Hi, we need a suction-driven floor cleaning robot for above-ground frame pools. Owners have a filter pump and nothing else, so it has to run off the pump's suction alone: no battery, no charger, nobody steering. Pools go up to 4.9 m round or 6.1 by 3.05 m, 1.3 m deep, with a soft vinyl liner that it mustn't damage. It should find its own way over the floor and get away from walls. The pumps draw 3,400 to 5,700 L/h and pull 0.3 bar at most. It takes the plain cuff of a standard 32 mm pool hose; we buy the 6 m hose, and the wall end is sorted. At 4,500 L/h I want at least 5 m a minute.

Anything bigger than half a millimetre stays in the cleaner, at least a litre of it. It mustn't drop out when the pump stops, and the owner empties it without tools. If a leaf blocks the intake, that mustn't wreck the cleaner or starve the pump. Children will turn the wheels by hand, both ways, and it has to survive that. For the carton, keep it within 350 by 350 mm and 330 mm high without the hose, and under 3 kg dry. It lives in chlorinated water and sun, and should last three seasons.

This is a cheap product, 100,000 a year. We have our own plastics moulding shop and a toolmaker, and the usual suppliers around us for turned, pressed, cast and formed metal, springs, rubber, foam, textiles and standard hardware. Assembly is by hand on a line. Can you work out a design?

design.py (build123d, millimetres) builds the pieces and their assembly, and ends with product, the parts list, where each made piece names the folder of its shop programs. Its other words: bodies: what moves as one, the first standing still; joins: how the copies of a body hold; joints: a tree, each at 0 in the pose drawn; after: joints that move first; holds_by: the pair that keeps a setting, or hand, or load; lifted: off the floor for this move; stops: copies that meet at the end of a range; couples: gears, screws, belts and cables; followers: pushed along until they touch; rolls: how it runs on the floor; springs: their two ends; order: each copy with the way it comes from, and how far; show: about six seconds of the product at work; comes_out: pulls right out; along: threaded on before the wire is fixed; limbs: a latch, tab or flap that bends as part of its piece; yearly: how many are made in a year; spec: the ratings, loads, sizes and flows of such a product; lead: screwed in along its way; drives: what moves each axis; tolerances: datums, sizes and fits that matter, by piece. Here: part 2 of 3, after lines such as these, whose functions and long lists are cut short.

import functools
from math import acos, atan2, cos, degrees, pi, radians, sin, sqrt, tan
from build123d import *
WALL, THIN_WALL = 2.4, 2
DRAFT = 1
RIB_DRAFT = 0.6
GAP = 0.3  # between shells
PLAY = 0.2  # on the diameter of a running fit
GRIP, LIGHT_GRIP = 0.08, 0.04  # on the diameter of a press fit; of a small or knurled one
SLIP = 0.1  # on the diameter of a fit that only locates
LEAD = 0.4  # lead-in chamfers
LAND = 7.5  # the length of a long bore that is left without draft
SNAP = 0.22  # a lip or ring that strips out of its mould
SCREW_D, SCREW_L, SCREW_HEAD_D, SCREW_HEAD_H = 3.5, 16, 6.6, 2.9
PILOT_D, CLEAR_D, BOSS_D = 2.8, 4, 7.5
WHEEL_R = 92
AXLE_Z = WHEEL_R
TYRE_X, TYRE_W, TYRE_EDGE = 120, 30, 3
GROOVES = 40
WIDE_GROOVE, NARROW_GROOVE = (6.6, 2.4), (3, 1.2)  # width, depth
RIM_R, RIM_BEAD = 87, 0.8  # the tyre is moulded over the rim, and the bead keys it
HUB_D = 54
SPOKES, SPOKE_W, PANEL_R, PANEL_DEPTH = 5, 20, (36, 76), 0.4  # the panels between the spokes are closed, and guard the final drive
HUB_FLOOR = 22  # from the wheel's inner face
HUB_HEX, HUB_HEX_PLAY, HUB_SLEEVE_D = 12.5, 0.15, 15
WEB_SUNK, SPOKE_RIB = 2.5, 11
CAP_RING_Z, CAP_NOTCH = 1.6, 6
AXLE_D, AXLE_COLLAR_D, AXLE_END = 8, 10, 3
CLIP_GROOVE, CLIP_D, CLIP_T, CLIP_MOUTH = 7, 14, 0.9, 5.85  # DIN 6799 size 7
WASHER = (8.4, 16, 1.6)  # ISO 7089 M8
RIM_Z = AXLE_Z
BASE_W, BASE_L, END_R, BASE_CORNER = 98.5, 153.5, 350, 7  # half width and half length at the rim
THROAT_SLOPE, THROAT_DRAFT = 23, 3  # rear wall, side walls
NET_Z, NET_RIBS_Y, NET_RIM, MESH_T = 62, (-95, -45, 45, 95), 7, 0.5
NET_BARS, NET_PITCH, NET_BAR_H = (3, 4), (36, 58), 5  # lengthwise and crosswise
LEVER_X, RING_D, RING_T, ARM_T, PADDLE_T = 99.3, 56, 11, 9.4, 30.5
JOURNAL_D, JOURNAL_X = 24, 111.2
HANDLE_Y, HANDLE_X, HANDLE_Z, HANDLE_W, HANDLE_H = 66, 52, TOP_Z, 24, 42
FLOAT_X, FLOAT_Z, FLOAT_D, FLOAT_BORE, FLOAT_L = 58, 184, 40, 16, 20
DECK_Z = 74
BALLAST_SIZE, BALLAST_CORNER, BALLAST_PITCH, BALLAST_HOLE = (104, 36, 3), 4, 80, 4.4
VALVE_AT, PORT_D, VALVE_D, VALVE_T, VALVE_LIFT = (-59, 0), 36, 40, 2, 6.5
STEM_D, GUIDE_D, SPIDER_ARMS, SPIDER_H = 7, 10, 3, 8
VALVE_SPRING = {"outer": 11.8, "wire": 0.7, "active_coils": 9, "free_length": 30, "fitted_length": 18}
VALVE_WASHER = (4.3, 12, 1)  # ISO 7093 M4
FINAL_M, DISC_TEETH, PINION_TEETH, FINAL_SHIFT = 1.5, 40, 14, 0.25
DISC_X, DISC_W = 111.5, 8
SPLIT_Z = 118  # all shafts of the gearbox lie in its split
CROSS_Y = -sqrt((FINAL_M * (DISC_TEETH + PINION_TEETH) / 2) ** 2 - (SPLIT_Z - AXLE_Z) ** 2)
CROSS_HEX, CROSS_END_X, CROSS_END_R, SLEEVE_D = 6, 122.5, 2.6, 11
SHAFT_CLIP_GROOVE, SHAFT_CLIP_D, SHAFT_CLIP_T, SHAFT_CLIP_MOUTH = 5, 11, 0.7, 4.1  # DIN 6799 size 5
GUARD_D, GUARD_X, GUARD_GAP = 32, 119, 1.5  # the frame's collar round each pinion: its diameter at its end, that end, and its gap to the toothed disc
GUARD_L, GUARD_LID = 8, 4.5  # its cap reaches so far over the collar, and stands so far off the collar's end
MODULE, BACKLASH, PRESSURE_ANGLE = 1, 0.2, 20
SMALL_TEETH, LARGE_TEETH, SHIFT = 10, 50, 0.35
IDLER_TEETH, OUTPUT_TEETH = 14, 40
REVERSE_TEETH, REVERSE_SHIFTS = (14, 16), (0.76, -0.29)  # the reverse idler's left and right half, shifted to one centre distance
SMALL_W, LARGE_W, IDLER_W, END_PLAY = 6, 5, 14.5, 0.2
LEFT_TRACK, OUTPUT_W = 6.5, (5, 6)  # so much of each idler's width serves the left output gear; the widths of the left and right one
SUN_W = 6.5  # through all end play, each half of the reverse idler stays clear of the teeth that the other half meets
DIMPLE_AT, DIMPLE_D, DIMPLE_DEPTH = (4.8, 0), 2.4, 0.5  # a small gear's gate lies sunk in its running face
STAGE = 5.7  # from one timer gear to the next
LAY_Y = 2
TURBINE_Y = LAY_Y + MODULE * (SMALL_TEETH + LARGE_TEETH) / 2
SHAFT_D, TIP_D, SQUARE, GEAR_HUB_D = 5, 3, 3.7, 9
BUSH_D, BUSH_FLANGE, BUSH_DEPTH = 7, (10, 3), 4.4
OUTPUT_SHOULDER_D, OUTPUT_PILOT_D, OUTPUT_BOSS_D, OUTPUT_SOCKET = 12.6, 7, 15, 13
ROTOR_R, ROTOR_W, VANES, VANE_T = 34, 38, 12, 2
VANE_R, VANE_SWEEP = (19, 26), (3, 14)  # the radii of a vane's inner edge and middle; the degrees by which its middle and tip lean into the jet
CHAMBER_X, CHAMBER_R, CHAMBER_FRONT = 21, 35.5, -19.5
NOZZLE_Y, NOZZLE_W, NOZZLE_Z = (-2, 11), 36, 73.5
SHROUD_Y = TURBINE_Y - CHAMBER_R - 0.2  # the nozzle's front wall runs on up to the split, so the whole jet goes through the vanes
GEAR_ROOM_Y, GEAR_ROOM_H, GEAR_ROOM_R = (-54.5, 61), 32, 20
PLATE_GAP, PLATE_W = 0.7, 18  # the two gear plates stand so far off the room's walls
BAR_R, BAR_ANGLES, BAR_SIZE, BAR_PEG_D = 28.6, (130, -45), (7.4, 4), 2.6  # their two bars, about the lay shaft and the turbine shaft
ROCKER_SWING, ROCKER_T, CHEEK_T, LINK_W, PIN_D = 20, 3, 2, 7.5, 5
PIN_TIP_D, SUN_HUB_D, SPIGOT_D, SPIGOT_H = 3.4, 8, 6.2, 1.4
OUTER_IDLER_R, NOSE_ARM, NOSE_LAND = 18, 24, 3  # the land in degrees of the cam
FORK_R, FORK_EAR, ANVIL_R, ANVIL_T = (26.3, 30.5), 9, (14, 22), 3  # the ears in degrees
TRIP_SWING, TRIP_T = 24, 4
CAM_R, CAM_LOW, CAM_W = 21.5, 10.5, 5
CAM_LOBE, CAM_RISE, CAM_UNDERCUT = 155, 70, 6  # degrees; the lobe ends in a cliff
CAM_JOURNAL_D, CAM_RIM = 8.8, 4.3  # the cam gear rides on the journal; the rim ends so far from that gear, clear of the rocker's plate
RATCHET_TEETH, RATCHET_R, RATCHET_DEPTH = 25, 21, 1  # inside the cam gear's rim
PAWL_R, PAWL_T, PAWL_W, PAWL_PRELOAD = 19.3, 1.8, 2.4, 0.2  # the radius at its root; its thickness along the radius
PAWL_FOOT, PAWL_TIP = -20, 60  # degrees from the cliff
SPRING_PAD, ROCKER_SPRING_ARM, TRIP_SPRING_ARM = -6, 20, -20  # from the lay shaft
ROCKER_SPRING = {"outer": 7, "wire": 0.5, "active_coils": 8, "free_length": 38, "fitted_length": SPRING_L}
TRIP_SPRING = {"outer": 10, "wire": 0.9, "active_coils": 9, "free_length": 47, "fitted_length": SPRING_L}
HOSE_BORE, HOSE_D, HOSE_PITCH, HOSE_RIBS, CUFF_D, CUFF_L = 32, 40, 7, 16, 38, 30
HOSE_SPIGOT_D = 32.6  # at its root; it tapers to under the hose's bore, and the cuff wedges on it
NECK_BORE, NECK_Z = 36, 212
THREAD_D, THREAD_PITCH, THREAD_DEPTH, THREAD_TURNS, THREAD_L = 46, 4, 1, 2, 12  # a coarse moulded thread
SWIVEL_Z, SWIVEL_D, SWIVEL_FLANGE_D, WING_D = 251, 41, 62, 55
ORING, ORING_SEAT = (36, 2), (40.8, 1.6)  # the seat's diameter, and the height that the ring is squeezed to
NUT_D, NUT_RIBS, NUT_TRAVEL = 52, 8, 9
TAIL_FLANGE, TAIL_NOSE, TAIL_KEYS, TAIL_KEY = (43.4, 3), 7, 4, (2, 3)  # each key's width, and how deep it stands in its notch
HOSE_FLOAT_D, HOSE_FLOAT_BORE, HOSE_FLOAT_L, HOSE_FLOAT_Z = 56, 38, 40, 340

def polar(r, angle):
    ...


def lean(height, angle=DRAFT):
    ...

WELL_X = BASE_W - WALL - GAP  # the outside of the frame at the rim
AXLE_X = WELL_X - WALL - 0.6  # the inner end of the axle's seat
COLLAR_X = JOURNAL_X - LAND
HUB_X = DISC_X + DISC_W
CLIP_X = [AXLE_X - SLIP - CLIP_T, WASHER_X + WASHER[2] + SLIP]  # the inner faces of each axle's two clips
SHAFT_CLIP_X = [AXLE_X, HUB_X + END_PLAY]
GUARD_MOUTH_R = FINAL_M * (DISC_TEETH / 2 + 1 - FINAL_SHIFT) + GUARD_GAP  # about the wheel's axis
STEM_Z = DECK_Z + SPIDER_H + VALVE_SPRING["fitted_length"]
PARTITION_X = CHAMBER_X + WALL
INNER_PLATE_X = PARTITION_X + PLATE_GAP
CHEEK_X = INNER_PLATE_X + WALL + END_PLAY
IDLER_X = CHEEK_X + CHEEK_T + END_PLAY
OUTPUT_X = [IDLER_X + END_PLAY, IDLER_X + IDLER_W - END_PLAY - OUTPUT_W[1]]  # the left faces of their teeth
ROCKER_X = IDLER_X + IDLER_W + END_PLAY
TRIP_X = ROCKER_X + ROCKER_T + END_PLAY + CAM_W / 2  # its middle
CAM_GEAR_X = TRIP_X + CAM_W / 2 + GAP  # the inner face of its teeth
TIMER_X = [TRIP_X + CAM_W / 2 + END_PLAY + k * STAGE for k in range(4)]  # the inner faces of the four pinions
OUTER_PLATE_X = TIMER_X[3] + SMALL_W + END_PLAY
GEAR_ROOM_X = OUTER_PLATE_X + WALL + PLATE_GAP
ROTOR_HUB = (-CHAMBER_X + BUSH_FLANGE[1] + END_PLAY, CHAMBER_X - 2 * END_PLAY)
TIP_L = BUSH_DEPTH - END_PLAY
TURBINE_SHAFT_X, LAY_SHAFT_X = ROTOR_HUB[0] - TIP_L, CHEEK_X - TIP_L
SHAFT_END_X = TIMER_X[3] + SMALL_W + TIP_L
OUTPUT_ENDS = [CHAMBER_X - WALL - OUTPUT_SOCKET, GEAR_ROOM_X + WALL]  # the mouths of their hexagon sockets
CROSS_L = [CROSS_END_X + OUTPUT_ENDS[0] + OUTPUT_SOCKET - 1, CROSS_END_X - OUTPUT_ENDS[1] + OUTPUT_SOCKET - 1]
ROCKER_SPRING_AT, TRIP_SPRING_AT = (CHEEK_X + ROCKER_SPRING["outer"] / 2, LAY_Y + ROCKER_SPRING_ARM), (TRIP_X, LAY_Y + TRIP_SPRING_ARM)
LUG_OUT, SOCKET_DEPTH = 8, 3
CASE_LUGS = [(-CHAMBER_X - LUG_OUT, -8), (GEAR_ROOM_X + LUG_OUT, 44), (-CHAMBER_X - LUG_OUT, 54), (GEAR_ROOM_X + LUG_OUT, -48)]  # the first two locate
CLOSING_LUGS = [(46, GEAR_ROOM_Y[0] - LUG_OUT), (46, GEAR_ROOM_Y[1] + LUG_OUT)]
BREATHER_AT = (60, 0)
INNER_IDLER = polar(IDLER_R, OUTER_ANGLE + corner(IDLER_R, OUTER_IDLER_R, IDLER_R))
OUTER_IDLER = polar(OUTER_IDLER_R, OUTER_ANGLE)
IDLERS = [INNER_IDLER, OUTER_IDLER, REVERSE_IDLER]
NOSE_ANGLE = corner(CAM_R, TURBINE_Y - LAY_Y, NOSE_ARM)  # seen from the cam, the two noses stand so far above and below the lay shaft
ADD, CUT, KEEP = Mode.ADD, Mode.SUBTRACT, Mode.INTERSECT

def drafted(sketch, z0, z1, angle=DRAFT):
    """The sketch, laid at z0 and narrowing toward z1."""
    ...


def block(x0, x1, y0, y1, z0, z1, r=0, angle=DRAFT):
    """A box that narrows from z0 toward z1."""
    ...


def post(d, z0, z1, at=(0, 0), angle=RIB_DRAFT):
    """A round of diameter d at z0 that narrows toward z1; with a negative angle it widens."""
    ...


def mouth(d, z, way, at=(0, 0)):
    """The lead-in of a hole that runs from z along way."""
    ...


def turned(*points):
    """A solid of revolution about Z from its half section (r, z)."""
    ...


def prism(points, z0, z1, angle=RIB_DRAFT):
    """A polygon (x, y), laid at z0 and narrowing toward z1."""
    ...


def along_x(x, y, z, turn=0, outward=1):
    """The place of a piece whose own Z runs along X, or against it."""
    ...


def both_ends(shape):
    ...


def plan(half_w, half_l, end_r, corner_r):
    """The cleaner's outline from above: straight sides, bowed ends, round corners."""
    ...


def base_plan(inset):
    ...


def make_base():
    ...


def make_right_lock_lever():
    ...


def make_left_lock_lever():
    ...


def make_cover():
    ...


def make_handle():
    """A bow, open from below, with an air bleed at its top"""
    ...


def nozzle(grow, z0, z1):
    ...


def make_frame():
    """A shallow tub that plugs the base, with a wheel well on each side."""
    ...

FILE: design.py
@functools.cache
def make_relief_valve():
    """A poppet that its spring holds up against the deck; z = 0 is its sealing face"""
    top = STEM_Z - DECK_Z
    with BuildPart() as valve:
        add(post(VALVE_D, 0, -VALVE_T))
        add(post(STEM_D, 0, top))
        add(post(PILOT_D, top, top - SCREW_L), mode=CUT)
        add(post(STEM_D - 4, -VALVE_T, top - SCREW_L - THIN_WALL), mode=CUT)
    return valve.part


def coil(spring):
    """A coil spring, drawn as the tube that it fills"""
    with BuildPart() as tube:
        add(post(spring["outer"], 0, spring["fitted_length"], angle=0))
        add(post(spring["outer"] - 2 * spring["wire"], 0, spring["fitted_length"], angle=0), mode=CUT)
    return tube.part


@functools.cache
def make_valve_spring():
    return coil(VALVE_SPRING)


# Gears

@functools.cache
def teeth(count, module, shift=0.0):
    """An involute spur gear's outline, with a tooth on the X axis."""
    pitch, pressure = module * count / 2, radians(PRESSURE_ANGLE)
    base, root = pitch * cos(pressure), pitch - module * (1.25 - shift)
    tip = pitch + module * (1 + shift - (0.15 if shift > 0.3 else 0))

    def half_tooth(r):
        roll = acos(min(base / r, 1))
        return degrees((pi / 2 + 2 * shift * tan(pressure) - BACKLASH / 2 / module) / count + tan(pressure) - pressure - tan(roll) + roll)

    radii = [max(base, root), (max(base, root) + tip) / 2, tip]
    edges = []
    for k in range(count):
        at, step = 360 * k / count, 360 / count
        rising, falling = ([polar(r, at + side * half_tooth(r)) for r in radii[::-side]] for side in (-1, 1))
        gap = [polar(root, at + half_tooth(root)), polar(root, at + step - half_tooth(root))]
        if root < base:
            gap = [falling[-1], *gap, polar(base, at + step - half_tooth(base))]
        edges += [Edge.make_three_point_arc(*rising), Edge.make_line(rising[-1], falling[0]), Edge.make_three_point_arc(*falling)]
        edges += [Edge.make_line(a, b) for a, b in zip(gap, gap[1:])]
    return Face(Wire(edges))


def gear(count, module, shift, z0, z1):
    return Solid.extrude(teeth(count, module, shift).moved(Pos(0, 0, z0)), (0, 0, z1 - z0))


def recess(r0, r1, z0, z1):
    """A ring-shaped pocket, open at z0."""
    taper = lean(abs(z1 - z0))
    return turned((r0, z0), (r1, z0), (r1 - taper, z1), (r0 + taper, z1))


def waisted(sketch, z0, z1):
    """A hole of that section; if it is long, it widens from a land in its middle toward both ends."""
    if z1 - z0 < LAND + 2:
        return drafted(sketch, z0, z1, 0)
    low, high = (z0 + z1 - LAND) / 2, (z0 + z1 + LAND) / 2
    with BuildPart() as hole:
        add([drafted(sketch, low, high, 0), drafted(sketch, low, z0, -RIB_DRAFT), drafted(sketch, high, z1, -RIB_DRAFT)])
    return hole.part


def bore(d, z0, z1):
    """A bore with a lead-in at each end."""
    with BuildSketch() as section:
        Circle(d / 2)
    with BuildPart() as hole:
        add([waisted(section.sketch, z0, z1), mouth(d, z0, 1), mouth(d, z1, -1)])
    return hole.part


def square_bore(z0, z1):
    """The bore of a gear that carries torque."""
    with BuildSketch() as section:
        Rectangle(SQUARE + SLIP, SQUARE + SLIP)
    with BuildPart() as hole:
        add([waisted(section.sketch, z0, z1), mouth(SQUARE + 2 * GAP, z0, 1), mouth(SQUARE + 2 * GAP, z1, -1)])
    return hole.part


def hexagon_sketch(across_flats):
    with BuildSketch() as outline:
        RegularPolygon(across_flats / 2, 6, major_radius=False)
    return outline.sketch


def hexagon(across_flats, z0, z1, angle=0):
    return drafted(hexagon_sketch(across_flats), z0, z1, angle)


def meshed(turn, count, at, other_count, other_at):
    """The turn at which a gear at other_at meshes with one at `at` that stands at `turn`."""
    toward = degrees(atan2(other_at[1] - at[1], other_at[0] - at[0]))
    return toward + 180 - 180 / other_count - (turn - toward) * count / other_count


# Wheels; Z runs outward

def rim_face(z):
    """The half section (r, z) of the face between rim and tyre, from its inner edge at z."""
    edge, mid = RIM_R - lean(TYRE_W / 2, RIB_DRAFT), z + TYRE_W / 2
    return [(edge, z), (RIM_R, mid - 3), (RIM_R + RIM_BEAD, mid), (RIM_R, mid + 3), (edge, z + TYRE_W)]


@functools.cache
def make_tyre():
    with BuildPart() as tyre:
        with BuildSketch(Plane.XZ) as section:
            Polygon((WHEEL_R, 0), (WHEEL_R, TYRE_W), *rim_face(0)[::-1], align=None)
            fillet(section.vertices().group_by(Axis.X)[-1], TYRE_EDGE)
        revolve(axis=Axis.Z)
        with BuildSketch():
            for (width, depth), start in ((WIDE_GROOVE, 0), (NARROW_GROOVE, 180 / GROOVES)):
                radius = (width**2 / 4 + depth**2) / (2 * depth)
                with PolarLocations(WHEEL_R - depth + radius, GROOVES, start):
                    Circle(radius)
        extrude(amount=TYRE_W, mode=CUT)
    return tyre.part


@functools.cache
def wheel_panel():
    with BuildSketch() as panel:
        Circle(PANEL_R[1])
        Circle(PANEL_R[0], mode=CUT)
        Polygon((0, 0), polar(120, 0), polar(120, 360 / SPOKES), align=None, mode=KEEP)
        with PolarLocations(60, 2, 0, 720 / SPOKES):
            Rectangle(120, SPOKE_W, mode=CUT)
        fillet(panel.vertices(), 6)
    return panel.sketch


def cap_ring(r, z):
    """The half section of the ring on the hub cap's skirt, and of its groove."""
    return [(r, z + CAP_RING_Z - 1), (r + SNAP, z + CAP_RING_Z), (r + SNAP, z + CAP_RING_Z + 0.8), (r + 0.03, z + CAP_RING_Z + 1.4)]


@functools.cache
def make_wheel():
    """A drum, open to the inside; z = 0 is the face of its hub."""
    z0, z1 = TYRE_X - HUB_X, TYRE_X + TYRE_W - HUB_X
    hub, taper = HUB_D / 2, lean(TYRE_W / 2, RIB_DRAFT)
    web = z1 - WEB_SUNK
    with BuildPart() as wheel:
        with BuildSketch(Plane.XZ):
            face = [(RIM_R - 4, z1), (RIM_R - 8, web), (hub + 4, web), (hub + 1.5, z1), (hub - WALL, z1),
                    *cap_ring(hub - WALL - 0.1, HUB_FLOOR)[::-1], (hub - WALL - 0.1, HUB_FLOOR), (0, HUB_FLOOR)]
            boss = [(0, HUB_FLOOR - WALL), (hub - WALL - 0.4, HUB_FLOOR - WALL), (hub - WALL, 0), (hub - 0.3, 0), (hub, web - THIN_WALL)]
            back = [(RIM_R - WALL - 2 * taper, web - THIN_WALL), (RIM_R - WALL + taper, z0)]
            Polygon(*rim_face(z0), *face, *boss, *back, align=None)
        revolve(axis=Axis.Z)
        # It slides onto the toothed disc's hexagon, in any of six ways
        add(post(HUB_SLEEVE_D + 2 * THIN_WALL, HUB_FLOOR - 1, 1))
        # Spokes between sunk panels, each with a rib behind it and another in the hub
        panel = drafted(wheel_panel(), web, web - PANEL_DEPTH, 5)
        for k in range(SPOKES):
            spoke = Rot(0, 0, 360 / SPOKES * k)
            add(block(hub - 1.5, RIM_R - 1.5, -0.9, 0.9, web - 1, web - SPOKE_RIB, angle=RIB_DRAFT).moved(spoke))
            add(block(HUB_SLEEVE_D / 2 + 1, hub - 1.5, -0.9, 0.9, HUB_FLOOR - 1, 3, angle=RIB_DRAFT).moved(spoke))
            add(panel.moved(spoke), mode=CUT)
        add([hexagon(HUB_HEX + HUB_HEX_PLAY, 0, HUB_FLOOR + 1, RIB_DRAFT), post(HUB_SLEEVE_D + 1.4, 0, 3, angle=45)], mode=CUT)
    return wheel.part


def cap_notches():
    return both_ends(block(-CAP_NOTCH / 2, CAP_NOTCH / 2, HUB_D / 2 - WALL - 2.6, HUB_D / 2, -1, 10, angle=THROAT_DRAFT))


@functools.cache
def make_hub_cap():
    """Its skirt is pressed into the wheel's hub, where a ring holds it; two notches vent it and take a blade"""
    r, high = HUB_D / 2 - WALL - 0.1 + GRIP / 2, TYRE_X + TYRE_W - HUB_X - HUB_FLOOR
    with BuildPart() as cap:
        add(turned((r - 1.6, 0), (r - LEAD, 0), *cap_ring(r, 0), (r + 0.09, high - 0.9), (r - 3, high), (0, high), (0, high - 1.8), (r - 1.8, high - 2.2)))
        add(cap_notches(), mode=CUT)
    return cap.part


@functools.cache
def make_toothed_disc():
    """The final gear. Its sleeve turns on the axle, and is a hexagon outside, which carries and drives the wheel."""
    end = DISC_W + HUB_FLOOR + 0.1
    with BuildPart() as disc:
        add(gear(DISC_TEETH, FINAL_M, -FINAL_SHIFT, 0, DISC_W))
        add(post(HUB_D - 2 * WALL, DISC_W, WALL, angle=DRAFT), mode=CUT)
        add(post(HUB_SLEEVE_D, WALL, DISC_W))
        add(hexagon(HUB_HEX, DISC_W, end, RIB_DRAFT))
        for k in range(3):
            add(block(-HUB_D / 2 + 1.5, HUB_D / 2 - 1.5, -0.8, 0.8, WALL, DISC_W - 1, angle=RIB_DRAFT).moved(Rot(0, 0, 60 * k)))
        add(bore(AXLE_D + PLAY, 0, end), mode=CUT)
    return disc.part


@functools.cache
def make_drive_pinion():
    """Slides on its cross shaft, behind a clip; its sleeve runs in the frame. z = 0 is the inner face of its teeth."""
    sleeve = WELL_X + 1 - DISC_X
    with BuildPart() as pinion:
        add(gear(PINION_TEETH, FINAL_M, FINAL_SHIFT, 0, DISC_W))
        tip = SLEEVE_D / 2 + lean(sleeve, RIB_DRAFT)
        add(turned((0, 0), (SLEEVE_D / 2, 0), (tip, sleeve + LEAD), (tip - LEAD, sleeve), (0, sleeve)))
        add(recess(5.4, 7.2, DISC_W, 2), mode=CUT)
        add(waisted(hexagon_sketch(CROSS_HEX + PLAY), sleeve, DISC_W), mode=CUT)
        add(mouth(CROSS_HEX + 1.4, sleeve, 1), mode=CUT)
    return pinion.part


@functools.cache
def make_gear_guard():
    """A cap, pressed over the frame's collar when both final gears are in. z = 0 is the collar's end, and the wheel's axis lies toward +X."""
    r, lid, top = (GUARD_D - GRIP) / 2, GUARD_LID, GUARD_LID + THIN_WALL
    foot, wheel_at = r + lean(GUARD_L, RIB_DRAFT), (FINAL_M * (DISC_TEETH + PINION_TEETH) / 2, 0)
    with BuildPart() as guard:
        add(turned((0, lid), (r - 1 - lean(lid, RIB_DRAFT), lid), (r - 1, 0), (r, 0), (foot, -GUARD_L), (foot + THIN_WALL, -GUARD_L),
                   (r + THIN_WALL, 0), (r + 1, 2), (r + 0.9, top), (0, top)))
        # Room for the toothed disc, and for the wheel's hub
        add(post(2 * GUARD_MOUTH_R, -GUARD_L, lid, wheel_at), mode=CUT)
        add(post(HUB_D + 2, lid - 1, top, wheel_at), mode=CUT)
    return guard.part


AXLE_PROFILE = [  # (r, x)
    (0, AXLE_X - AXLE_END), (AXLE_D / 2 - 0.6, AXLE_X - AXLE_END), (AXLE_D / 2, AXLE_X - AXLE_END + 0.6), (AXLE_D / 2, COLLAR_X),
    (AXLE_COLLAR_D / 2 - GAP, COLLAR_X), (AXLE_COLLAR_D / 2, COLLAR_X + GAP), (AXLE_COLLAR_D / 2, JOURNAL_X + SLIP), (AXLE_D / 2, JOURNAL_X + SLIP),
    (AXLE_D / 2, CLIP_X[1] + AXLE_END - 0.6), (AXLE_D / 2 - 0.6, CLIP_X[1] + AXLE_END), (0, CLIP_X[1] + AXLE_END),
]


@functools.cache
def make_axle():
    """Its knurled collar is pressed into the outer end of the frame's seat, and its tail bears in the inner end; z = 0 is that end"""
    with BuildPart() as axle:
        add(turned(*[(r, x - AXLE_X) for r, x in AXLE_PROFILE]))
        for x in CLIP_X:
            z0, z1 = x - AXLE_X, x - AXLE_X + CLIP_T + 0.05
            add(turned((CLIP_GROOVE / 2, z0), (AXLE_D, z0), (AXLE_D, z1), (CLIP_GROOVE / 2, z1)), mode=CUT)
    return axle.part


def cross_shaft(length):
    """Hexagon bar, chamfered, with a groove for a clip on each side of the frame's wall; z = 0 is its outer end"""
    groove, outer = SHAFT_CLIP_GROOVE / 2, CROSS_HEX
    with BuildPart() as shaft:
        add(hexagon(CROSS_HEX, -length, 0))
        for x in SHAFT_CLIP_X:
            z0, z1 = x - CROSS_END_X, x - CROSS_END_X + SHAFT_CLIP_T + 0.1
            add(turned((groove, z0), (outer, z0), (outer, z1), (groove, z1)), mode=CUT)
        for end, way in ((0, -1), (-length, 1)):
            add(turned((CROSS_END_R, end), (outer, end), (outer, end + way * (outer - CROSS_END_R))), mode=CUT)
    return shaft.part


@functools.cache
def make_left_cross_shaft():
    return cross_shaft(CROSS_L[0])


@functools.cache
def make_right_cross_shaft():
    return cross_shaft(CROSS_L[1])


# Gearbox. The Z of each turning piece runs along X, to the right

def shaft_profile(length):
    r, tip = SHAFT_D / 2, TIP_D / 2
    return [(0, 0), (tip - GAP, 0), (tip, GAP), (tip, TIP_L), (r, TIP_L), (r, length - TIP_L), (tip, length - TIP_L), (tip, length - GAP), (tip - GAP, length), (0, length)]


def squared_shaft(length, round_part):
    """A journal at each end, then a square for a gear; the middle is round."""
    half = SQUARE / 2
    with BuildPart() as shaft:
        add(turned(*shaft_profile(length)))
        add(block(-half, half, -half, half, 0, length, angle=0), mode=KEEP)
        add(post(SHAFT_D, *round_part, angle=0))
    return shaft.part


TURBINE_SHAFT_L, LAY_SHAFT_L = SHAFT_END_X - TURBINE_SHAFT_X, SHAFT_END_X - LAY_SHAFT_X
TURBINE_ROUND = (ROTOR_HUB[1] - TURBINE_SHAFT_X, TIMER_X[3] - SLIP - TURBINE_SHAFT_X)
LAY_ROUND = (ROCKER_X - END_PLAY - LAY_SHAFT_X, TIMER_X[2] - SLIP - LAY_SHAFT_X)


@functools.cache
def make_turbine_shaft():
    return squared_shaft(TURBINE_SHAFT_L, TURBINE_ROUND)


@functools.cache
def make_lay_shaft():
    return squared_shaft(LAY_SHAFT_L, LAY_ROUND)


@functools.cache
def make_bush():
    """A blind bush; z = 0 is the back of its flange."""
    flange_d, flange_t = BUSH_FLANGE
    with BuildPart() as bush:
        add(turned((0, -WALL), (BUSH_D / 2, -WALL), (BUSH_D / 2, 0), (flange_d / 2, 0), (flange_d / 2, flange_t), (0, flange_t)))
        add([post(TIP_D + PLAY, flange_t, flange_t - BUSH_DEPTH, angle=0), mouth(TIP_D + PLAY - LEAD / 2, flange_t, -1)], mode=CUT)
    return bush.part


@functools.cache
def make_turbine_rotor():
    """A ring of cupped vanes on each side of a web. Its middle is open: the water goes in through the vanes, and out through them toward the neck."""
    half = ROTOR_W / 2
    with BuildSketch() as vane:
        with BuildLine():
            ThreePointArc(polar(VANE_R[0], 0), polar(VANE_R[1], VANE_SWEEP[0]), polar(ROTOR_R - VANE_T / 2 - 0.3, VANE_SWEEP[1]))
            offset(amount=VANE_T / 2)
        make_face()
    with BuildPart() as rotor:
        add(post(2 * ROTOR_R, 0, 1, angle=0))
        blade = drafted(vane.sketch, 0, half)
        add([blade.moved(Rot(0, 0, 360 / VANES * k)) for k in range(VANES)])
        mirror(about=Plane.XY)
        add([post(GEAR_HUB_D, 0, end) for end in ROTOR_HUB])
        add(square_bore(*ROTOR_HUB), mode=CUT)
    return rotor.part


@functools.cache
def make_turbine_pinion():
    with BuildPart() as pinion:
        add(gear(SMALL_TEETH, MODULE, SHIFT, 0, SMALL_W))
        add(square_bore(0, SMALL_W), mode=CUT)
    return pinion.part


def compound(hole, length):
    """A pinion, then a wheel that is hollowed from its free face."""
    top = SMALL_W + LARGE_W
    with BuildPart() as body:
        add(gear(SMALL_TEETH, MODULE, SHIFT, 0, SMALL_W))
        add(gear(LARGE_TEETH, MODULE, -SHIFT, SMALL_W, top))
        add(recess(GEAR_HUB_D / 2, 21, top, SMALL_W + 2), mode=CUT)
        add(post(GEAR_HUB_D - 0.2, top, length, angle=0))
        add(hole(0, length), mode=CUT)
    return body.part


@functools.cache
def make_lay_gear():
    return compound(square_bore, STAGE + SMALL_W)


@functools.cache
def make_timer_gear():
    return compound(functools.partial(bore, SHAFT_D + PLAY), 2 * STAGE - END_PLAY)


def cam_outline(inset):
    """It turns clockwise: a ramp leads up to the lobe, which ends on the X axis in an undercut cliff."""
    with BuildSketch() as outline:
        with BuildLine():
            edge, foot = polar(CAM_R, 0), polar(CAM_LOW, -CAM_UNDERCUT)
            start, crest = polar(CAM_LOW, -CAM_LOBE - CAM_RISE), polar(CAM_R, -CAM_LOBE)
            Line(edge, foot)
            ThreePointArc(foot, polar(CAM_LOW, 45), start)
            ThreePointArc(start, polar((CAM_LOW + CAM_R) / 2, -CAM_LOBE - CAM_RISE / 2), crest)
            ThreePointArc(crest, polar(CAM_R, -CAM_LOBE / 2), edge)
        make_face()
        if inset:
            offset(amount=-inset)
    return outline.sketch


CAM_FACE = -END_PLAY  # from the gear's inner face; the gear's hub bears on it
RATCHET_FLOOR = LARGE_W - THIN_WALL
PAWL_Z = RATCHET_FLOOR - END_PLAY - PAWL_W  # its underside, clear of both noses


def pawl_outline():
    """A straight spring finger that stands behind the cliff and reaches out over the cam's low side."""
    tip = RATCHET_R + PAWL_PRELOAD
    with BuildSketch() as outline:
        Polygon(polar(PAWL_R, PAWL_FOOT), polar(PAWL_R, 0), polar(tip, PAWL_TIP), polar(tip - PAWL_T, PAWL_TIP),
                polar(PAWL_R - PAWL_T, 0), polar(PAWL_R - WALL, PAWL_FOOT), align=None)
    return outline.sketch


@functools.cache
def make_cam():
    """Its gear drives it by the pawl. When the wheels are turned back by hand the pawl clicks over, so the cliff is never forced against a nose.
    z = 0 is the gear's inner face."""
    sleeve, face, top, hole = CHEEK_X - CAM_GEAR_X, CAM_FACE, LARGE_W, SHAFT_D + PLAY
    with BuildPart() as cam:
        add(drafted(cam_outline(0), face, -CAM_RIM, RIB_DRAFT))
        add(drafted(cam_outline(WALL), -CAM_RIM, face - THIN_WALL, RIB_DRAFT), mode=CUT)
        add([post(GEAR_HUB_D, face, sleeve), turned((0, face), (CAM_JOURNAL_D / 2, face), (CAM_JOURNAL_D / 2, top - GAP), (CAM_JOURNAL_D / 2 - GAP, top), (0, top))])
        add(drafted(pawl_outline() & cam_outline(0), face, PAWL_Z, 0))
        add(drafted(pawl_outline(), PAWL_Z, PAWL_Z + PAWL_W, 0))
        # The bore's land lies under the noses and the gear
        add([post(hole, -CAM_W, sleeve, angle=-RIB_DRAFT), post(hole, -CAM_W, LAND - CAM_W, angle=0), post(hole, LAND - CAM_W, top, angle=-RIB_DRAFT)], mode=CUT)
        add([mouth(hole + LEAD, sleeve, 1), mouth(hole, top, -1)], mode=CUT)
    return cam.part


@functools.cache
def make_cam_gear():
    """The last timer wheel, with a ratchet for the cam's pawl inside its rim; z = 0 is its inner face."""
    top, hole, crest = TIMER_X[1] - END_PLAY - CAM_GEAR_X, CAM_JOURNAL_D + PLAY, RATCHET_R - RATCHET_DEPTH
    ratchet = [polar(r, PAWL_TIP + 360 / RATCHET_TEETH * k) for k in range(RATCHET_TEETH) for r in (RATCHET_R, crest)]
    with BuildPart() as wheel:
        add(gear(LARGE_TEETH, MODULE, -SHIFT, 0, LARGE_W))
        add(prism(ratchet, 0, RATCHET_FLOOR, 0), mode=CUT)
        # A lead-in that bends the pawl in as the cam is pushed home
        add(post(2 * (RATCHET_R + GAP), 0, RATCHET_DEPTH + LEAD, angle=45), mode=CUT)
        add(post(hole + 2 * THIN_WALL, top, CAM_FACE))
        add(bore(hole, CAM_FACE, top), mode=CUT)
    return wheel.part


SUN_TEETH_Z = IDLER_W - SUN_W


def gate_dimple(z, way):
    return post(DIMPLE_D, z, z + way * DIMPLE_DEPTH, DIMPLE_AT, 20)


@functools.cache
def make_sun_gear():
    """Its teeth lie beside the reverse idler's right half only; the rocker's cheek turns on the end of its hub."""
    hub = CHEEK_X - IDLER_X
    with BuildPart() as sun:
        add(gear(IDLER_TEETH, MODULE, 0, SUN_TEETH_Z, IDLER_W))
        add([post(GEAR_HUB_D, SUN_TEETH_Z, 0), post(SUN_HUB_D, 0, hub, angle=0)])
        add([square_bore(hub, IDLER_W), gate_dimple(IDLER_W, -1)], mode=CUT)
    return sun.part


@functools.cache
def make_idler():
    """As wide as both output gears."""
    with BuildPart() as idler:
        add(gear(IDLER_TEETH, MODULE, 0, 0, IDLER_W))
        add([bore(PIN_D + PLAY, 0, IDLER_W), gate_dimple(IDLER_W, -1)], mode=CUT)
    return idler.part


@functools.cache
def make_reverse_idler():
    """Its left half has two teeth fewer than its right half: this steers the cleaner."""
    with BuildPart() as idler:
        for count, shift, span in zip(REVERSE_TEETH, REVERSE_SHIFTS, ((0, LEFT_TRACK), (LEFT_TRACK, IDLER_W))):
            add(gear(count, MODULE, shift, *span))
        add([bore(PIN_D + PLAY, 0, IDLER_W), gate_dimple(0, 1)], mode=CUT)
    return idler.part


OUTPUT_RIM_R = MODULE * (OUTPUT_TEETH / 2 - 3.5)
PILOT_END_X = OUTPUT_ENDS[0] + OUTPUT_SOCKET + THIN_WALL


def shaft_socket(z0, z1):
    """The hexagon that takes a cross shaft: a mouth at z0, a land, and draft from there on to z1."""
    way, size = (1 if z1 > z0 else -1), CROSS_HEX + PLAY
    first, last = z0 + way * (OUTPUT_SOCKET - LAND), z0 + way * OUTPUT_SOCKET
    with BuildPart() as hole:
        add([mouth(CROSS_HEX + 1.4, z0, way), hexagon(size, first, z0, -RIB_DRAFT), hexagon(size, first, last)])
        if abs(z1 - last) > 1:
            add(hexagon(size, last, z1, RIB_DRAFT))
    return hole.part


@functools.cache
def make_left_output_gear():
    """Its hub runs in the inner gear plate, and takes the right output gear's pilot. z = 0 is the left face of its teeth."""
    shoulder, end, floor = (x - OUTPUT_X[0] for x in (CHEEK_X, OUTPUT_ENDS[0], PILOT_END_X - 2 * GAP))
    with BuildPart() as output:
        add(gear(OUTPUT_TEETH, MODULE, 0, 0, OUTPUT_W[0]))
        add(recess(OUTPUT_SHOULDER_D / 2, OUTPUT_RIM_R, OUTPUT_W[0], THIN_WALL), mode=CUT)
        add([post(OUTPUT_SHOULDER_D, 0, shoulder), post(SLEEVE_D, shoulder, end)])
        add([post(OUTPUT_PILOT_D + PLAY, OUTPUT_W[0], floor), mouth(OUTPUT_PILOT_D + PLAY, OUTPUT_W[0], -1)], mode=CUT)
        add(shaft_socket(end, end + OUTPUT_SOCKET), mode=CUT)
    return output.part


@functools.cache
def make_right_output_gear():
    """Its long hub runs in the outer gear plate, and its pilot in the left output gear. z = 0 is the left face of its teeth."""
    thrust, pilot = OUTPUT_X[0] + OUTPUT_W[0] + END_PLAY - OUTPUT_X[1], PILOT_END_X - OUTPUT_X[1]
    shoulder, end = OUTER_PLATE_X - END_PLAY - OUTPUT_X[1], OUTPUT_ENDS[1] - OUTPUT_X[1]
    with BuildPart() as output:
        add(gear(OUTPUT_TEETH, MODULE, 0, 0, OUTPUT_W[1]))
        add(post(2 * OUTPUT_RIM_R, OUTPUT_W[1], THIN_WALL, angle=DRAFT), mode=CUT)
        add([post(OUTPUT_SHOULDER_D, shoulder, THIN_WALL, angle=-RIB_DRAFT), post(SLEEVE_D, shoulder, end)])
        add([post(SLEEVE_D - 1, 0, thrust), post(OUTPUT_PILOT_D, thrust, pilot)])
        add([shaft_socket(end, 0), post(OUTPUT_PILOT_D - 3.6, pilot, 0)], mode=CUT)
    return output.part


# The reverser. The cam's lobe holds the rocker forward. When the rocker's nose drops off the cliff, its light spring snaps it into reverse.
# Later the trip lever's nose drops off the same cliff, and its strong spring throws the rocker forward again; then the ramp cocks it.
# Each shift is over in a moment, and in between both idlers stand 0.8 clear of the output gears.

def on_cam(r, angle):
    """A point about the turbine shaft, as seen from the lay shaft."""
    y, z = polar(r, angle)
    return TURBINE_Y - LAY_Y + y, z


def linkage(*links):
    """An outline of round-ended links (from, to, width)."""
    with BuildSketch() as outline:
        for a, b, width in links:
            SlotCenterPoint(((a[0] + b[0]) / 2, (a[1] + b[1]) / 2), b, width)
    return outline.sketch


def rocker_outline(hub_d, *links):
    arms = [((0, 0), at, LINK_W) for at in IDLERS]
    with BuildSketch() as outline:
        Circle(hub_d / 2)
        add(linkage(*arms, (INNER_IDLER, OUTER_IDLER, LINK_W), *links))
        Polygon((0, 0), OUTER_IDLER, INNER_IDLER, align=None)
    return outline.sketch


BARS = [polar(BAR_R, BAR_ANGLES[0]), on_cam(BAR_R, BAR_ANGLES[1])]
LOWER_NOSE, UPPER_NOSE = 180 + NOSE_ANGLE, 180 - NOSE_ANGLE
NOSE_PAD = on_cam(CAM_R + 3.5, LOWER_NOSE + 5)


def rocker_fork():
    """Its two ears meet the upper bar, and so set the depth of each mesh."""
    reach, radius = (BAR_SIZE[0] - BAR_SIZE[1]) / 2, BAR_SIZE[1] / 2 - lean(OUTER_PLATE_X - ROCKER_X - ROCKER_T, RIB_DRAFT)
    half = degrees(atan2(reach, BAR_R) + atan2(radius, BAR_R))
    forward, reverse = BAR_ANGLES[0] + half, BAR_ANGLES[0] - half - ROCKER_SWING
    root, tip = FORK_R
    return [(0, 0), polar(tip, reverse - FORK_EAR), polar(tip, reverse), polar(root, reverse), polar(root, forward), polar(tip, forward),
            polar(tip, forward + FORK_EAR), polar(ANVIL_R[1] + 1, 180 - TRIP_SWING + 2)]


@functools.cache
def make_rocker():
    """Carries the three idlers on pins; on its back stand its nose and the trip lever's anvil. z = 0 is the face toward the idlers."""
    shoulder, back = CHEEK_X + CHEEK_T - ROCKER_X, TRIP_X + TRIP_T / 2 - ROCKER_X
    nose = [on_cam(CAM_R + out, LOWER_NOSE + angle) for out, angle in ((0, 0), (7, 0), (7, 9), (3, 10), (0, NOSE_LAND))]
    with BuildPart() as rocker:
        with BuildSketch():
            add(rocker_outline(SHAFT_D + 9, (INNER_IDLER, NOSE_PAD, 10), ((0, 0), NOSE_PAD, 10)))
            Polygon((0, 0), INNER_IDLER, NOSE_PAD, align=None)
            Polygon(*rocker_fork(), align=None)
        extrude(amount=ROCKER_T)
        add(prism(nose, ROCKER_T, back))
        add(block(*ANVIL_R, -ANVIL_T, 0, ROCKER_T, back, angle=RIB_DRAFT).moved(Rot(0, 0, 180 - TRIP_SWING)))
        for at in IDLERS:
            pin = turned((0, 0), (PIN_D / 2, 0), (PIN_D / 2 + lean(shoulder, RIB_DRAFT), shoulder), (PIN_TIP_D / 2, shoulder),
                         (PIN_TIP_D / 2, shoulder - CHEEK_T + GAP), (PIN_TIP_D / 2 - GAP, shoulder - CHEEK_T), (0, shoulder - CHEEK_T))
            add(pin.moved(Pos(*at)))
            add(post(2.2, ROCKER_T, shoulder / 2, at), mode=CUT)
        add(bore(SHAFT_D + PLAY, 0, ROCKER_T), mode=CUT)
    return rocker.part


@functools.cache
def make_rocker_cheek():
    """It slips onto the rocker's pins, and the inner gear plate keeps it there; its tail carries the spring's pad and peg."""
    arm, wide = ROCKER_SPRING_ARM, ROCKER_SPRING["outer"]
    peg = wide - 2 * ROCKER_SPRING["wire"] - 1
    with BuildPart() as cheek:
        extrude(rocker_outline(SUN_HUB_D + 5, ((0, 0), (arm, SPRING_PAD + 3), 6)), amount=CHEEK_T)
        add(block(arm - wide / 2 - GAP, arm + wide / 2 + GAP, SPRING_PAD, SPRING_PAD + WALL, 0, wide, angle=RIB_DRAFT))
        add(block(arm - 1, arm + 1, SPRING_PAD - 3, SPRING_PAD + 1, (wide - peg) / 2, (wide + peg) / 2, angle=RIB_DRAFT))
        add(bore(SUN_HUB_D + PLAY, 0, CHEEK_T), mode=CUT)
        add([post(PIN_TIP_D + SLIP, 0, CHEEK_T, at, 0) for at in IDLERS], mode=CUT)
    return cheek.part

@functools.cache
def make_trip_lever():
    """Cocked: its nose stands on the cam's lobe, and its tail clear of the rocker's anvil. Its arm arches over the ramp. z = 0 is its middle."""
    arm, wide = TRIP_SPRING_ARM, TRIP_SPRING["outer"]
    peg = wide - 2 * TRIP_SPRING["wire"] - 1.2
    nose = [on_cam(CAM_R + out, UPPER_NOSE + angle) for out, angle in ((4.5, 30), (3.5, 14), (0, NOSE_LAND), (0, 0), (5.5, 5), (9.5, 15), (10.5, 30))]
    with BuildPart() as lever:
        with BuildSketch():
            Polygon((3, 0), *nose, (2 - ANVIL_R[0], 0), align=None)
            Polygon((0, 0), (arm - wide / 2 + 0.5, 0), (arm - wide / 2 + 0.5, SPRING_PAD + 1), (0, SPRING_PAD + 1), align=None)
        extrude(amount=TRIP_T / 2)
        add(post(SHAFT_D + 2 * WALL + 0.6, 0, CAM_W / 2, angle=0))
        add(block(arm - wide / 2, arm + wide / 2, SPRING_PAD, SPRING_PAD + WALL, 0, wide / 2, angle=RIB_DRAFT))
        add(block(arm - peg / 2, arm + peg / 2, SPRING_PAD - 3, SPRING_PAD + 1, 0, WALL / 2, angle=0))
        mirror(about=Plane.XY)
        add(bore(SHAFT_D + PLAY, -CAM_W / 2, CAM_W / 2), mode=CUT)
    return lever.part


@functools.cache
def make_rocker_spring():
    return coil(ROCKER_SPRING)


@functools.cache
def make_trip_spring():
    return coil(TRIP_SPRING)


# Two plates and their bars hold all gears as one cassette, whose bosses lie in the case's split

PLATE_DEPTH = 2 * WALL + PLATE_GAP
PLATE_AXES = [(CROSS_Y - LAY_Y, 0), (0, 0), on_cam(0, 0)]
OUTPUT_BEARING, TIP_BEARING = (OUTPUT_BOSS_D, SLEEVE_D, PLATE_DEPTH), (BUSH_D, TIP_D, BUSH_DEPTH)  # boss, journal, depth
INNER_BEARINGS, OUTER_BEARINGS = [OUTPUT_BEARING, TIP_BEARING, (GEAR_HUB_D, SHAFT_D, PLATE_DEPTH)], [OUTPUT_BEARING, TIP_BEARING, TIP_BEARING]


def gear_plate(way, bearings):
    """z = 0 is the face toward the gears, and the bosses stand out along way."""
    output, lay, turbine = PLATE_AXES
    with BuildPart() as plate:
        with BuildSketch():
            add(linkage((output, turbine, PLATE_W), (output, BARS[0], 11), (lay, BARS[0], 11), (turbine, BARS[1], 11)))
            Polygon(output, lay, BARS[0], align=None)
        extrude(amount=way * WALL)
        for at, (boss, journal, depth) in zip(PLATE_AXES, bearings):
            add([post(boss, 0, way * PLATE_DEPTH, at, 0), post(boss + 2, 0, way * (WALL + PLATE_GAP - SLIP), at, 0)])
            add([post(journal + PLAY, 0, way * depth, at, 0), mouth(journal + PLAY, 0, way, at)], mode=CUT)
    return plate.part


@functools.cache
def make_inner_gear_plate():
    with BuildPart() as plate:
        add(gear_plate(-1, INNER_BEARINGS))
        for at in BARS:
            add([post(BAR_PEG_D - LIGHT_GRIP, 0, -WALL, at, 0)], mode=CUT)
    return plate.part


@functools.cache
def make_outer_gear_plate():
    tip = INNER_PLATE_X + WALL - OUTER_PLATE_X
    peg = turned((0, tip), (BAR_PEG_D / 2, tip), (BAR_PEG_D / 2, tip - WALL + LEAD), (BAR_PEG_D / 2 - LEAD, tip - WALL), (0, tip - WALL))
    with BuildPart() as plate:
        add(gear_plate(1, OUTER_BEARINGS))
        for at, angle in zip(BARS, BAR_ANGLES):
            with BuildSketch(mode=Mode.PRIVATE) as section:
                with Locations(at):
                    SlotOverall(*BAR_SIZE, rotation=angle + 90)
            add([drafted(section.sketch, 0, tip, RIB_DRAFT), peg.moved(Pos(*at))])
    return plate.part


@functools.cache
def case_body(grow, side):
    """The rooms of the upper (1) or lower (-1) gear case, or the outside of their walls; z = 0 is the split."""
    r, front, high = CHAMBER_R + grow, CHAMBER_FRONT - grow, GEAR_ROOM_H + grow
    with BuildSketch(Plane.YZ) as section:
        with Locations((TURBINE_Y, 0)):
            Circle(r)
        if side > 0:
            Polygon((front, 0), (TURBINE_Y, 0), (TURBINE_Y, r), (front + lean(r), r), align=None)
        else:
            # The shroud, and ahead of it a shelf that closes the upper case
            top = [(front, 0), (front + 0.1, -grow), (SHROUD_Y - grow + 0.2, -grow)] if grow else [(SHROUD_Y, 0)]
            Polygon(*top, (NOZZLE_Y[0] - grow - 0.3, -18 - grow / 2), (TURBINE_Y, -18), (TURBINE_Y, 0), align=None)
    with BuildPart() as chamber:
        extrude(section.sketch, amount=CHAMBER_X + grow, both=True)
        add(block(-CHAMBER_X - grow, CHAMBER_X + grow, -80, 80, 0, side * 40, angle=RIB_DRAFT), mode=KEEP)
        if side > 0:
            add(post(NECK_BORE + 2 * grow, NECK_Z - SPLIT_Z, r - 1, angle=-RIB_DRAFT))
        else:
            add(nozzle(grow, -18, NOZZLE_Z - SPLIT_Z))
    with BuildPart() as gear_room:
        add(block(PARTITION_X - min(2 * grow, WALL + LEAD), GEAR_ROOM_X + grow, GEAR_ROOM_Y[0] - grow, GEAR_ROOM_Y[1] + grow, 0, side * high, angle=RIB_DRAFT))
        fillet(gear_room.edges().filter_by(Axis.X).group_by(Axis.Z)[-1 if side > 0 else 0], GEAR_ROOM_R + grow)
    with BuildPart() as body:
        add(chamber.part)
        add(gear_room.part)
        if grow and side < 0:
            # A web ties the nozzle to the gear room's wall
            add(block(NOZZLE_W / 2 + 1, PARTITION_X, NOZZLE_Y[0] - 1, NOZZLE_Y[1] + 1, -18, -high, angle=RIB_DRAFT))
    return body.part


def shaft_seats():
    """The half-round seats in the split, for the turbine's bush and the bosses of the two gear plates."""
    seats = [(BUSH_D, TURBINE_Y, -CHAMBER_X - WALL - 1, -CHAMBER_X + 1)]
    for (y, _), inner, outer in zip(PLATE_AXES, INNER_BEARINGS, OUTER_BEARINGS):
        seats += [(inner[0], LAY_Y + y, CHAMBER_X - WALL - 1, PARTITION_X + 1), (outer[0], LAY_Y + y, GEAR_ROOM_X - 1, GEAR_ROOM_X + WALL + 1)]
    return [post(d, x0, x1, angle=0).moved(along_x(0, y, 0)) for d, y, x0, x1 in seats]


def case_lugs(side):
    """The lower case's first two lugs are deeper: they are sockets for the frame's posts."""
    lugs = []
    for k, (x, y) in enumerate(CASE_LUGS + CLOSING_LUGS):
        way = 0 if x < 0 else 180 if x > GEAR_ROOM_X else 90 if y < 0 else -90
        with BuildPart() as lug:
            with BuildSketch():
                Circle(5.6)
                Rectangle(LUG_OUT - 1, 11.2, align=(Align.MIN, Align.CENTER))
            extrude(amount=side * (WALL + SOCKET_DEPTH if side < 0 and k < 2 else WALL))
        lugs.append(lug.part.moved(Pos(x, y) * Rot(0, 0, way)))
    return lugs


SPRING_PEGS = [(spring["outer"] - 2 * spring["wire"] - 0.4, at) for spring, at in ((ROCKER_SPRING, ROCKER_SPRING_AT), (TRIP_SPRING, TRIP_SPRING_AT))]


@functools.cache
def make_lower_case():
    with BuildPart() as case:
        add(case_body(WALL, -1))
        add(case_lugs(-1))
        add(case_body(0, -1), mode=CUT)
        # A hollow peg for each spring
        for d, at in SPRING_PEGS:
            add(post(d, -GEAR_ROOM_H, 7 - GEAR_ROOM_H, at, 3))
            add(post(d - 3.4, -GEAR_ROOM_H - WALL, 5 - GEAR_ROOM_H, at), mode=CUT)
        add(shaft_seats(), mode=CUT)
        add([post(BOSS_D + 0.25, -WALL, -WALL - SOCKET_DEPTH, at, -DRAFT) for at in CASE_LUGS[:2]], mode=CUT)
        add([post(SPIGOT_D + PLAY, 0, -SPIGOT_H - 0.1, at, 0) for at in CASE_LUGS[:2]], mode=CUT)
        add([post(CLEAR_D, 0, -WALL, at, 0) for at in CASE_LUGS + CLOSING_LUGS], mode=CUT)
        # The gear room drains here
        add(post(4, -GEAR_ROOM_H, -GEAR_ROOM_H - WALL, BREATHER_AT), mode=CUT)
    return case.part


@functools.cache
def make_upper_case():
    with BuildPart() as case:
        add(case_body(WALL, 1))
        add(case_lugs(1))
        add(case_body(0, 1), mode=CUT)
        add([post(SPIGOT_D, 0, -SPIGOT_H, at, 3) for at in CASE_LUGS[:2]])
        add(shaft_seats(), mode=CUT)
        add([post(CLEAR_D, -SPIGOT_H, WALL, at, 0) for at in CASE_LUGS], mode=CUT)
        # Two screws close the gearbox before it goes onto the frame
        add([post(BOSS_D, 1, SCREW_L, at) for at in CLOSING_LUGS])
        add([post(PILOT_D, 0, SCREW_L - 1.5, at) for at in CLOSING_LUGS], mode=CUT)
        # The gear room's vent
        add(post(4, GEAR_ROOM_H, GEAR_ROOM_H + WALL, BREATHER_AT), mode=CUT)
    return case.part


# Outlet

SWIVEL_L, NUT_L = SWIVEL_Z - NECK_Z, TAIL_FLANGE[1] + THREAD_L - 0.5
THREAD_ROOT, THREAD_CREST = THREAD_D / 2 - THREAD_DEPTH, 0.6
THREAD_START = 2 + THREAD_TURNS * THREAD_PITCH  # below the swivel's end
SPIGOT_Z = TAIL_FLANGE[1] + WALL + NUT_TRAVEL + 1  # where the hose's cuff ends


def thread_ridge(root, crest, z):
    """A right-handed ridge with flanks of 45 degrees; it starts on the X axis at z."""
    tip, foot = THREAD_CREST / 2, THREAD_CREST / 2 + abs(crest - root)
    section = Face(Wire.make_polygon([(root, 0, -foot), (crest + (root - crest) / 40, 0, -tip), (crest, 0, tip), (root, 0, foot)]))
    turn = Solid.sweep(section, Wire([Edge.make_helix(THREAD_PITCH, THREAD_PITCH, THREAD_D / 2)]), is_frenet=True)
    return [turn.moved(Pos(0, 0, z + k * THREAD_PITCH)) for k in range(THREAD_TURNS)]


@functools.cache
def make_hose_swivel():
    """Turns in the upper case's neck, under the cover's collar; z = 0 is the neck's end."""
    pilot, body, top, neck = (NECK_BORE - GAP) / 2, SWIVEL_D / 2, SWIVEL_L, SWIVEL_L - THREAD_L - WALL
    seat, socket_r, floor = ORING_SEAT[0] / 2, ORING[0] / 2 + GAP, SWIVEL_L - ORING_SEAT[1]
    outside = [(pilot - LEAD - 0.1, -10), (pilot - 0.1, LEAD - 10), (pilot, 0), (SWIVEL_FLANGE_D / 2, 0), (SWIVEL_FLANGE_D / 2, WALL), (body, WALL + 0.4),
               (body, neck), (THREAD_ROOT, neck + WALL), (THREAD_ROOT, top)]
    # The O-ring's seat, the socket of the hose tail's nose, and the bore
    inside = [(seat, top), (seat, floor), (socket_r, floor), (socket_r - lean(floor, RIB_DRAFT), WALL), (HOSE_BORE / 2 + 0.1, 0), (HOSE_BORE / 2, -10)]
    with BuildPart() as swivel:
        add(turned(*outside, *inside))
        add(thread_ridge(THREAD_ROOT - GAP, THREAD_D / 2, top - THREAD_START))
        # Four wings above the cover, by which one hand holds it while the other turns the nut
        wing = block(-1.3, 1.3, 1, neck + 1, body - 1, WING_D / 2, r=0.8).moved(Rot(90, 0, 0))
        add([wing.moved(Rot(0, 0, 90 * k)) for k in range(4)])
        # Ribs in the bore key the hose tail, so that it doesn't turn on its O-ring
        key = block(socket_r - 1.8, socket_r + 1, -TAIL_KEY[0] / 2, TAIL_KEY[0] / 2, top - TAIL_NOSE + TAIL_KEY[1], 1, angle=-RIB_DRAFT)
        add([key.moved(Rot(0, 0, 360 / TAIL_KEYS * (k + 0.5))) for k in range(TAIL_KEYS)])
    return swivel.part


@functools.cache
def make_collar_nut():
    """z = 0 is the face that presses on the hose tail's flange. Its thread bears on the underside of the swivel's."""
    r, outer, eye = (THREAD_D + SLIP) / 2, NUT_D / 2, HOSE_SPIGOT_D / 2 + PLAY
    wide = r + lean(NUT_L)
    crest = wide - THREAD_DEPTH
    with BuildPart() as nut:
        add(turned((wide + LEAD, -NUT_L), (outer, -NUT_L), (outer - 0.3, WALL - 1), (outer - 1.3, WALL), (eye, WALL), (eye + 0.1, 0), (r, 0), (wide, LEAD - NUT_L)))
        flank = THREAD_CREST + THREAD_D / 2 - crest
        add([ridge.moved(Rot(0, 0, 180)) for ridge in thread_ridge(wide + GAP, crest, THREAD_PITCH / 2 - TAIL_FLANGE[1] - THREAD_START - flank)])
        for k in range(NUT_RIBS):
            add(block(outer - 1.5, outer + 2.5, -1.3, 1.3, -NUT_L, WALL - 1.5, r=0.8).moved(Rot(0, 0, 360 / NUT_RIBS * k)))
    return nut.part


@functools.cache
def make_hose_tail():
    """Its nose carries the O-ring, and its spigot takes the plain cuff of 32 mm pool hose; z = 0 is the face of its flange."""
    nose, spigot, (flange_d, flange_t), tip = ORING[0] / 2, HOSE_SPIGOT_D / 2, TAIL_FLANGE, SPIGOT_Z + CUFF_L
    taper = lean(tip - flange_t, RIB_DRAFT)
    with BuildPart() as tail:
        add(turned((nose - WALL, -TAIL_NOSE), (nose - LEAD, -TAIL_NOSE), (nose - 0.1, LEAD - TAIL_NOSE), (nose, 0), (flange_d / 2, 0), (flange_d / 2, flange_t),
                   (spigot, flange_t), (spigot - taper, tip - 1), (spigot - 1, tip), (spigot - THIN_WALL - taper, tip),
                   (spigot - THIN_WALL, flange_t - 1), (nose - WALL - 0.1, 0)))
        notch = block(nose - 2 * WALL, nose + 1, -TAIL_KEY[0] / 2 - GAP, TAIL_KEY[0] / 2 + GAP, TAIL_KEY[1] + GAP - TAIL_NOSE, -TAIL_NOSE, angle=-10)
        add([notch.moved(Rot(0, 0, 360 / TAIL_KEYS * (k + 0.5))) for k in range(TAIL_KEYS)], mode=CUT)
    return tail.part


@functools.cache
def make_hose():
    """z = 0 is the end of its cuff, drawn as it is stretched over the spigot. Of its six metres only the cleaner's end is drawn, with rings for its spiral"""
    r = HOSE_D / 2
    grip = HOSE_SPIGOT_D / 2 - lean(SPIGOT_Z - TAIL_FLANGE[1], RIB_DRAFT) - LIGHT_GRIP / 2
    stretched = (grip - HOSE_BORE / 2) / tan(radians(RIB_DRAFT))
    furrow = [(0, 1.5), (2.8, 2.7), (2.8, 4.3), (0, 5.5)]
    ribs = [(r - depth, CUFF_L + HOSE_PITCH * k + z) for k in range(HOSE_RIBS) for depth, z in furrow]
    end = CUFF_L + HOSE_PITCH * HOSE_RIBS
    with BuildPart() as hose:
        add(turned((grip, 0), (CUFF_D / 2, 0), (CUFF_D / 2, CUFF_L), *ribs, (r, end), (HOSE_BORE / 2, end), (HOSE_BORE / 2, stretched)))
    return hose.part


@functools.cache
def make_hose_float():
    with BuildPart() as sleeve:
        add(post(HOSE_FLOAT_D, 0, HOSE_FLOAT_L, angle=0))
        add(post(HOSE_FLOAT_BORE, 0, HOSE_FLOAT_L, angle=0), mode=CUT)
    return sleeve.part


# Net, floats and ballast

NET_INSET = WALL + lean(RIM_Z - NET_Z) + GAP


@functools.cache
def make_net_mesh():
    """Woven polyester with openings of 0.4, drawn as a sheet"""
    with BuildPart() as mesh:
        extrude(plan(BASE_W - NET_INSET - 2, BASE_L - NET_INSET - 2, END_R - NET_INSET - 2, 4), amount=MESH_T)
    return mesh.part


def net_plan(inset, corner_r):
    return plan(BASE_W - NET_INSET - inset, BASE_L - NET_INSET - inset, END_R - NET_INSET - inset, corner_r)


@functools.cache
def make_net_frame():
    """Moulded onto the mesh. It rests on the base's ribs; the deck keeps its rim down, and the deck's fins its bars."""
    high = DECK_Z - NET_Z - END_PLAY
    with BuildPart() as bars:
        with BuildSketch(mode=Mode.PRIVATE) as grid:
            with GridLocations(NET_PITCH[0], 0, NET_BARS[0], 1):
                Rectangle(WALL, 2 * BASE_L)
            with GridLocations(0, NET_PITCH[1], 1, NET_BARS[1]):
                Rectangle(2 * BASE_W, WALL)
        add(drafted(grid.sketch, 0, NET_BAR_H))
        extrude(net_plan(1, 3), amount=NET_BAR_H, mode=KEEP)
    with BuildPart() as frame:
        add(drafted(base_plan(NET_INSET - lean(high)), high, 0))
        add(drafted(net_plan(1.8, 2.4), high, WALL), mode=CUT)
        extrude(net_plan(NET_RIM, 4), amount=WALL, mode=CUT)
        add(bars.part)
        add(make_net_mesh(), mode=CUT)
    return frame.part


@functools.cache
def make_trim_float():
    with BuildPart() as foam:
        add(post(FLOAT_D, 0, FLOAT_L, angle=0))
        add(post(FLOAT_BORE, 0, FLOAT_L, angle=0), mode=CUT)
    return foam.part


@functools.cache
def make_ballast():
    with BuildPart() as plate:
        with BuildSketch():
            RectangleRounded(*BALLAST_SIZE[:2], BALLAST_CORNER)
            with GridLocations(BALLAST_PITCH, 0, 2, 1):
                Circle(BALLAST_HOLE / 2, mode=CUT)
        extrude(amount=BALLAST_SIZE[2])
    return plate.part


# Standard parts

@functools.cache
def make_screw():
    head = SCREW_HEAD_D / 2
    with BuildPart() as screw:
        add(turned((0, -SCREW_L), (0.35, -SCREW_L), (SCREW_D / 2, 2.8 - SCREW_L), (SCREW_D / 2, 0), (head, 0), (head, 1.6), (2.25, SCREW_HEAD_H), (0, SCREW_HEAD_H)))
        with BuildSketch(Plane.XY.offset(SCREW_HEAD_H)):
            Rectangle(3.6, 0.8)
            Rectangle(0.8, 3.6)
        extrude(amount=-1.5, mode=CUT)
    return screw.part


def washer(bore_d, outer_d, thickness):
    with BuildPart() as ring:
        add(turned((bore_d / 2, 0), (outer_d / 2, 0), (outer_d / 2, thickness), (bore_d / 2, thickness)))
    return ring.part


@functools.cache
def make_washer():
    return washer(*WASHER)


@functools.cache
def make_valve_washer():
    return washer(*VALVE_WASHER)


def clip(groove_d, outer_d, thickness, opening):
    with BuildPart() as ring:
        with BuildSketch():
            Circle(outer_d / 2)
            Circle(groove_d / 2, mode=CUT)
            Rectangle(outer_d, opening, align=(Align.MIN, Align.CENTER), mode=CUT)
        extrude(amount=thickness)
    return ring.part


@functools.cache
def make_axle_clip():
    return clip(CLIP_GROOVE, CLIP_D, CLIP_T, CLIP_MOUTH)


@functools.cache
def make_shaft_clip():
    return clip(SHAFT_CLIP_GROOVE, SHAFT_CLIP_D, SHAFT_CLIP_T, SHAFT_CLIP_MOUTH)


@functools.cache
def make_o_ring():
    with BuildPart() as ring:
        Torus((ORING[0] + ORING[1]) / 2, ORING[1] / 2)
    return ring.part


# How far each gear is turned so that its teeth mesh

TURBINE_AT, LAY_AT, CROSS_AT, WHEEL_AT = (TURBINE_Y, SPLIT_Z), (LAY_Y, SPLIT_Z), (CROSS_Y, SPLIT_Z), (0, AXLE_Z)
INNER_AT, OUTER_AT, REVERSE_AT = [(LAY_Y + y, SPLIT_Z + z) for y, z in IDLERS]
LAY_TURN = meshed(0, SMALL_TEETH, TURBINE_AT, LARGE_TEETH, LAY_AT)
FIRST_TURN = meshed(LAY_TURN, SMALL_TEETH, LAY_AT, LARGE_TEETH, TURBINE_AT)
SECOND_TURN = meshed(FIRST_TURN, SMALL_TEETH, TURBINE_AT, LARGE_TEETH, LAY_AT)
CAM_TURN = meshed(SECOND_TURN, SMALL_TEETH, LAY_AT, LARGE_TEETH, TURBINE_AT) % (360 / LARGE_TEETH) + 36 * 360 / LARGE_TEETH
INNER_TURN = meshed(LAY_TURN, IDLER_TEETH, LAY_AT, IDLER_TEETH, INNER_AT)
OUTER_TURN = meshed(INNER_TURN, IDLER_TEETH, INNER_AT, IDLER_TEETH, OUTER_AT)
REVERSE_TURN = meshed(LAY_TURN, IDLER_TEETH, LAY_AT, REVERSE_TEETH[1], REVERSE_AT)
CROSS_TURN = meshed(OUTER_TURN, IDLER_TEETH, OUTER_AT, OUTPUT_TEETH, CROSS_AT)
WHEEL_TURN = meshed(CROSS_TURN, PINION_TEETH, CROSS_AT, DISC_TEETH, WHEEL_AT)
GUARD_TURN = degrees(atan2(AXLE_Z - SPLIT_Z, -CROSS_Y))  # from the pinion toward the wheel's axis
SIDES = (-1, 1)
UPSIDE_DOWN = Rot(180, 0, 0)

if __name__ == "__main__":
    assembly = Compound(children=[
        Location() * make_frame(),  # Frame-1
        Location() * make_cover(),  # Cover-1
        Pos(0, HANDLE_Y, HANDLE_Z) * make_handle(),  # Handle-1
        Location() * make_base(),  # Base-1
        along_x(-LEVER_X, 0, AXLE_Z) * make_left_lock_lever(),  # Left lock lever-1
        along_x(LEVER_X, 0, AXLE_Z) * make_right_lock_lever(),  # Right lock lever-1
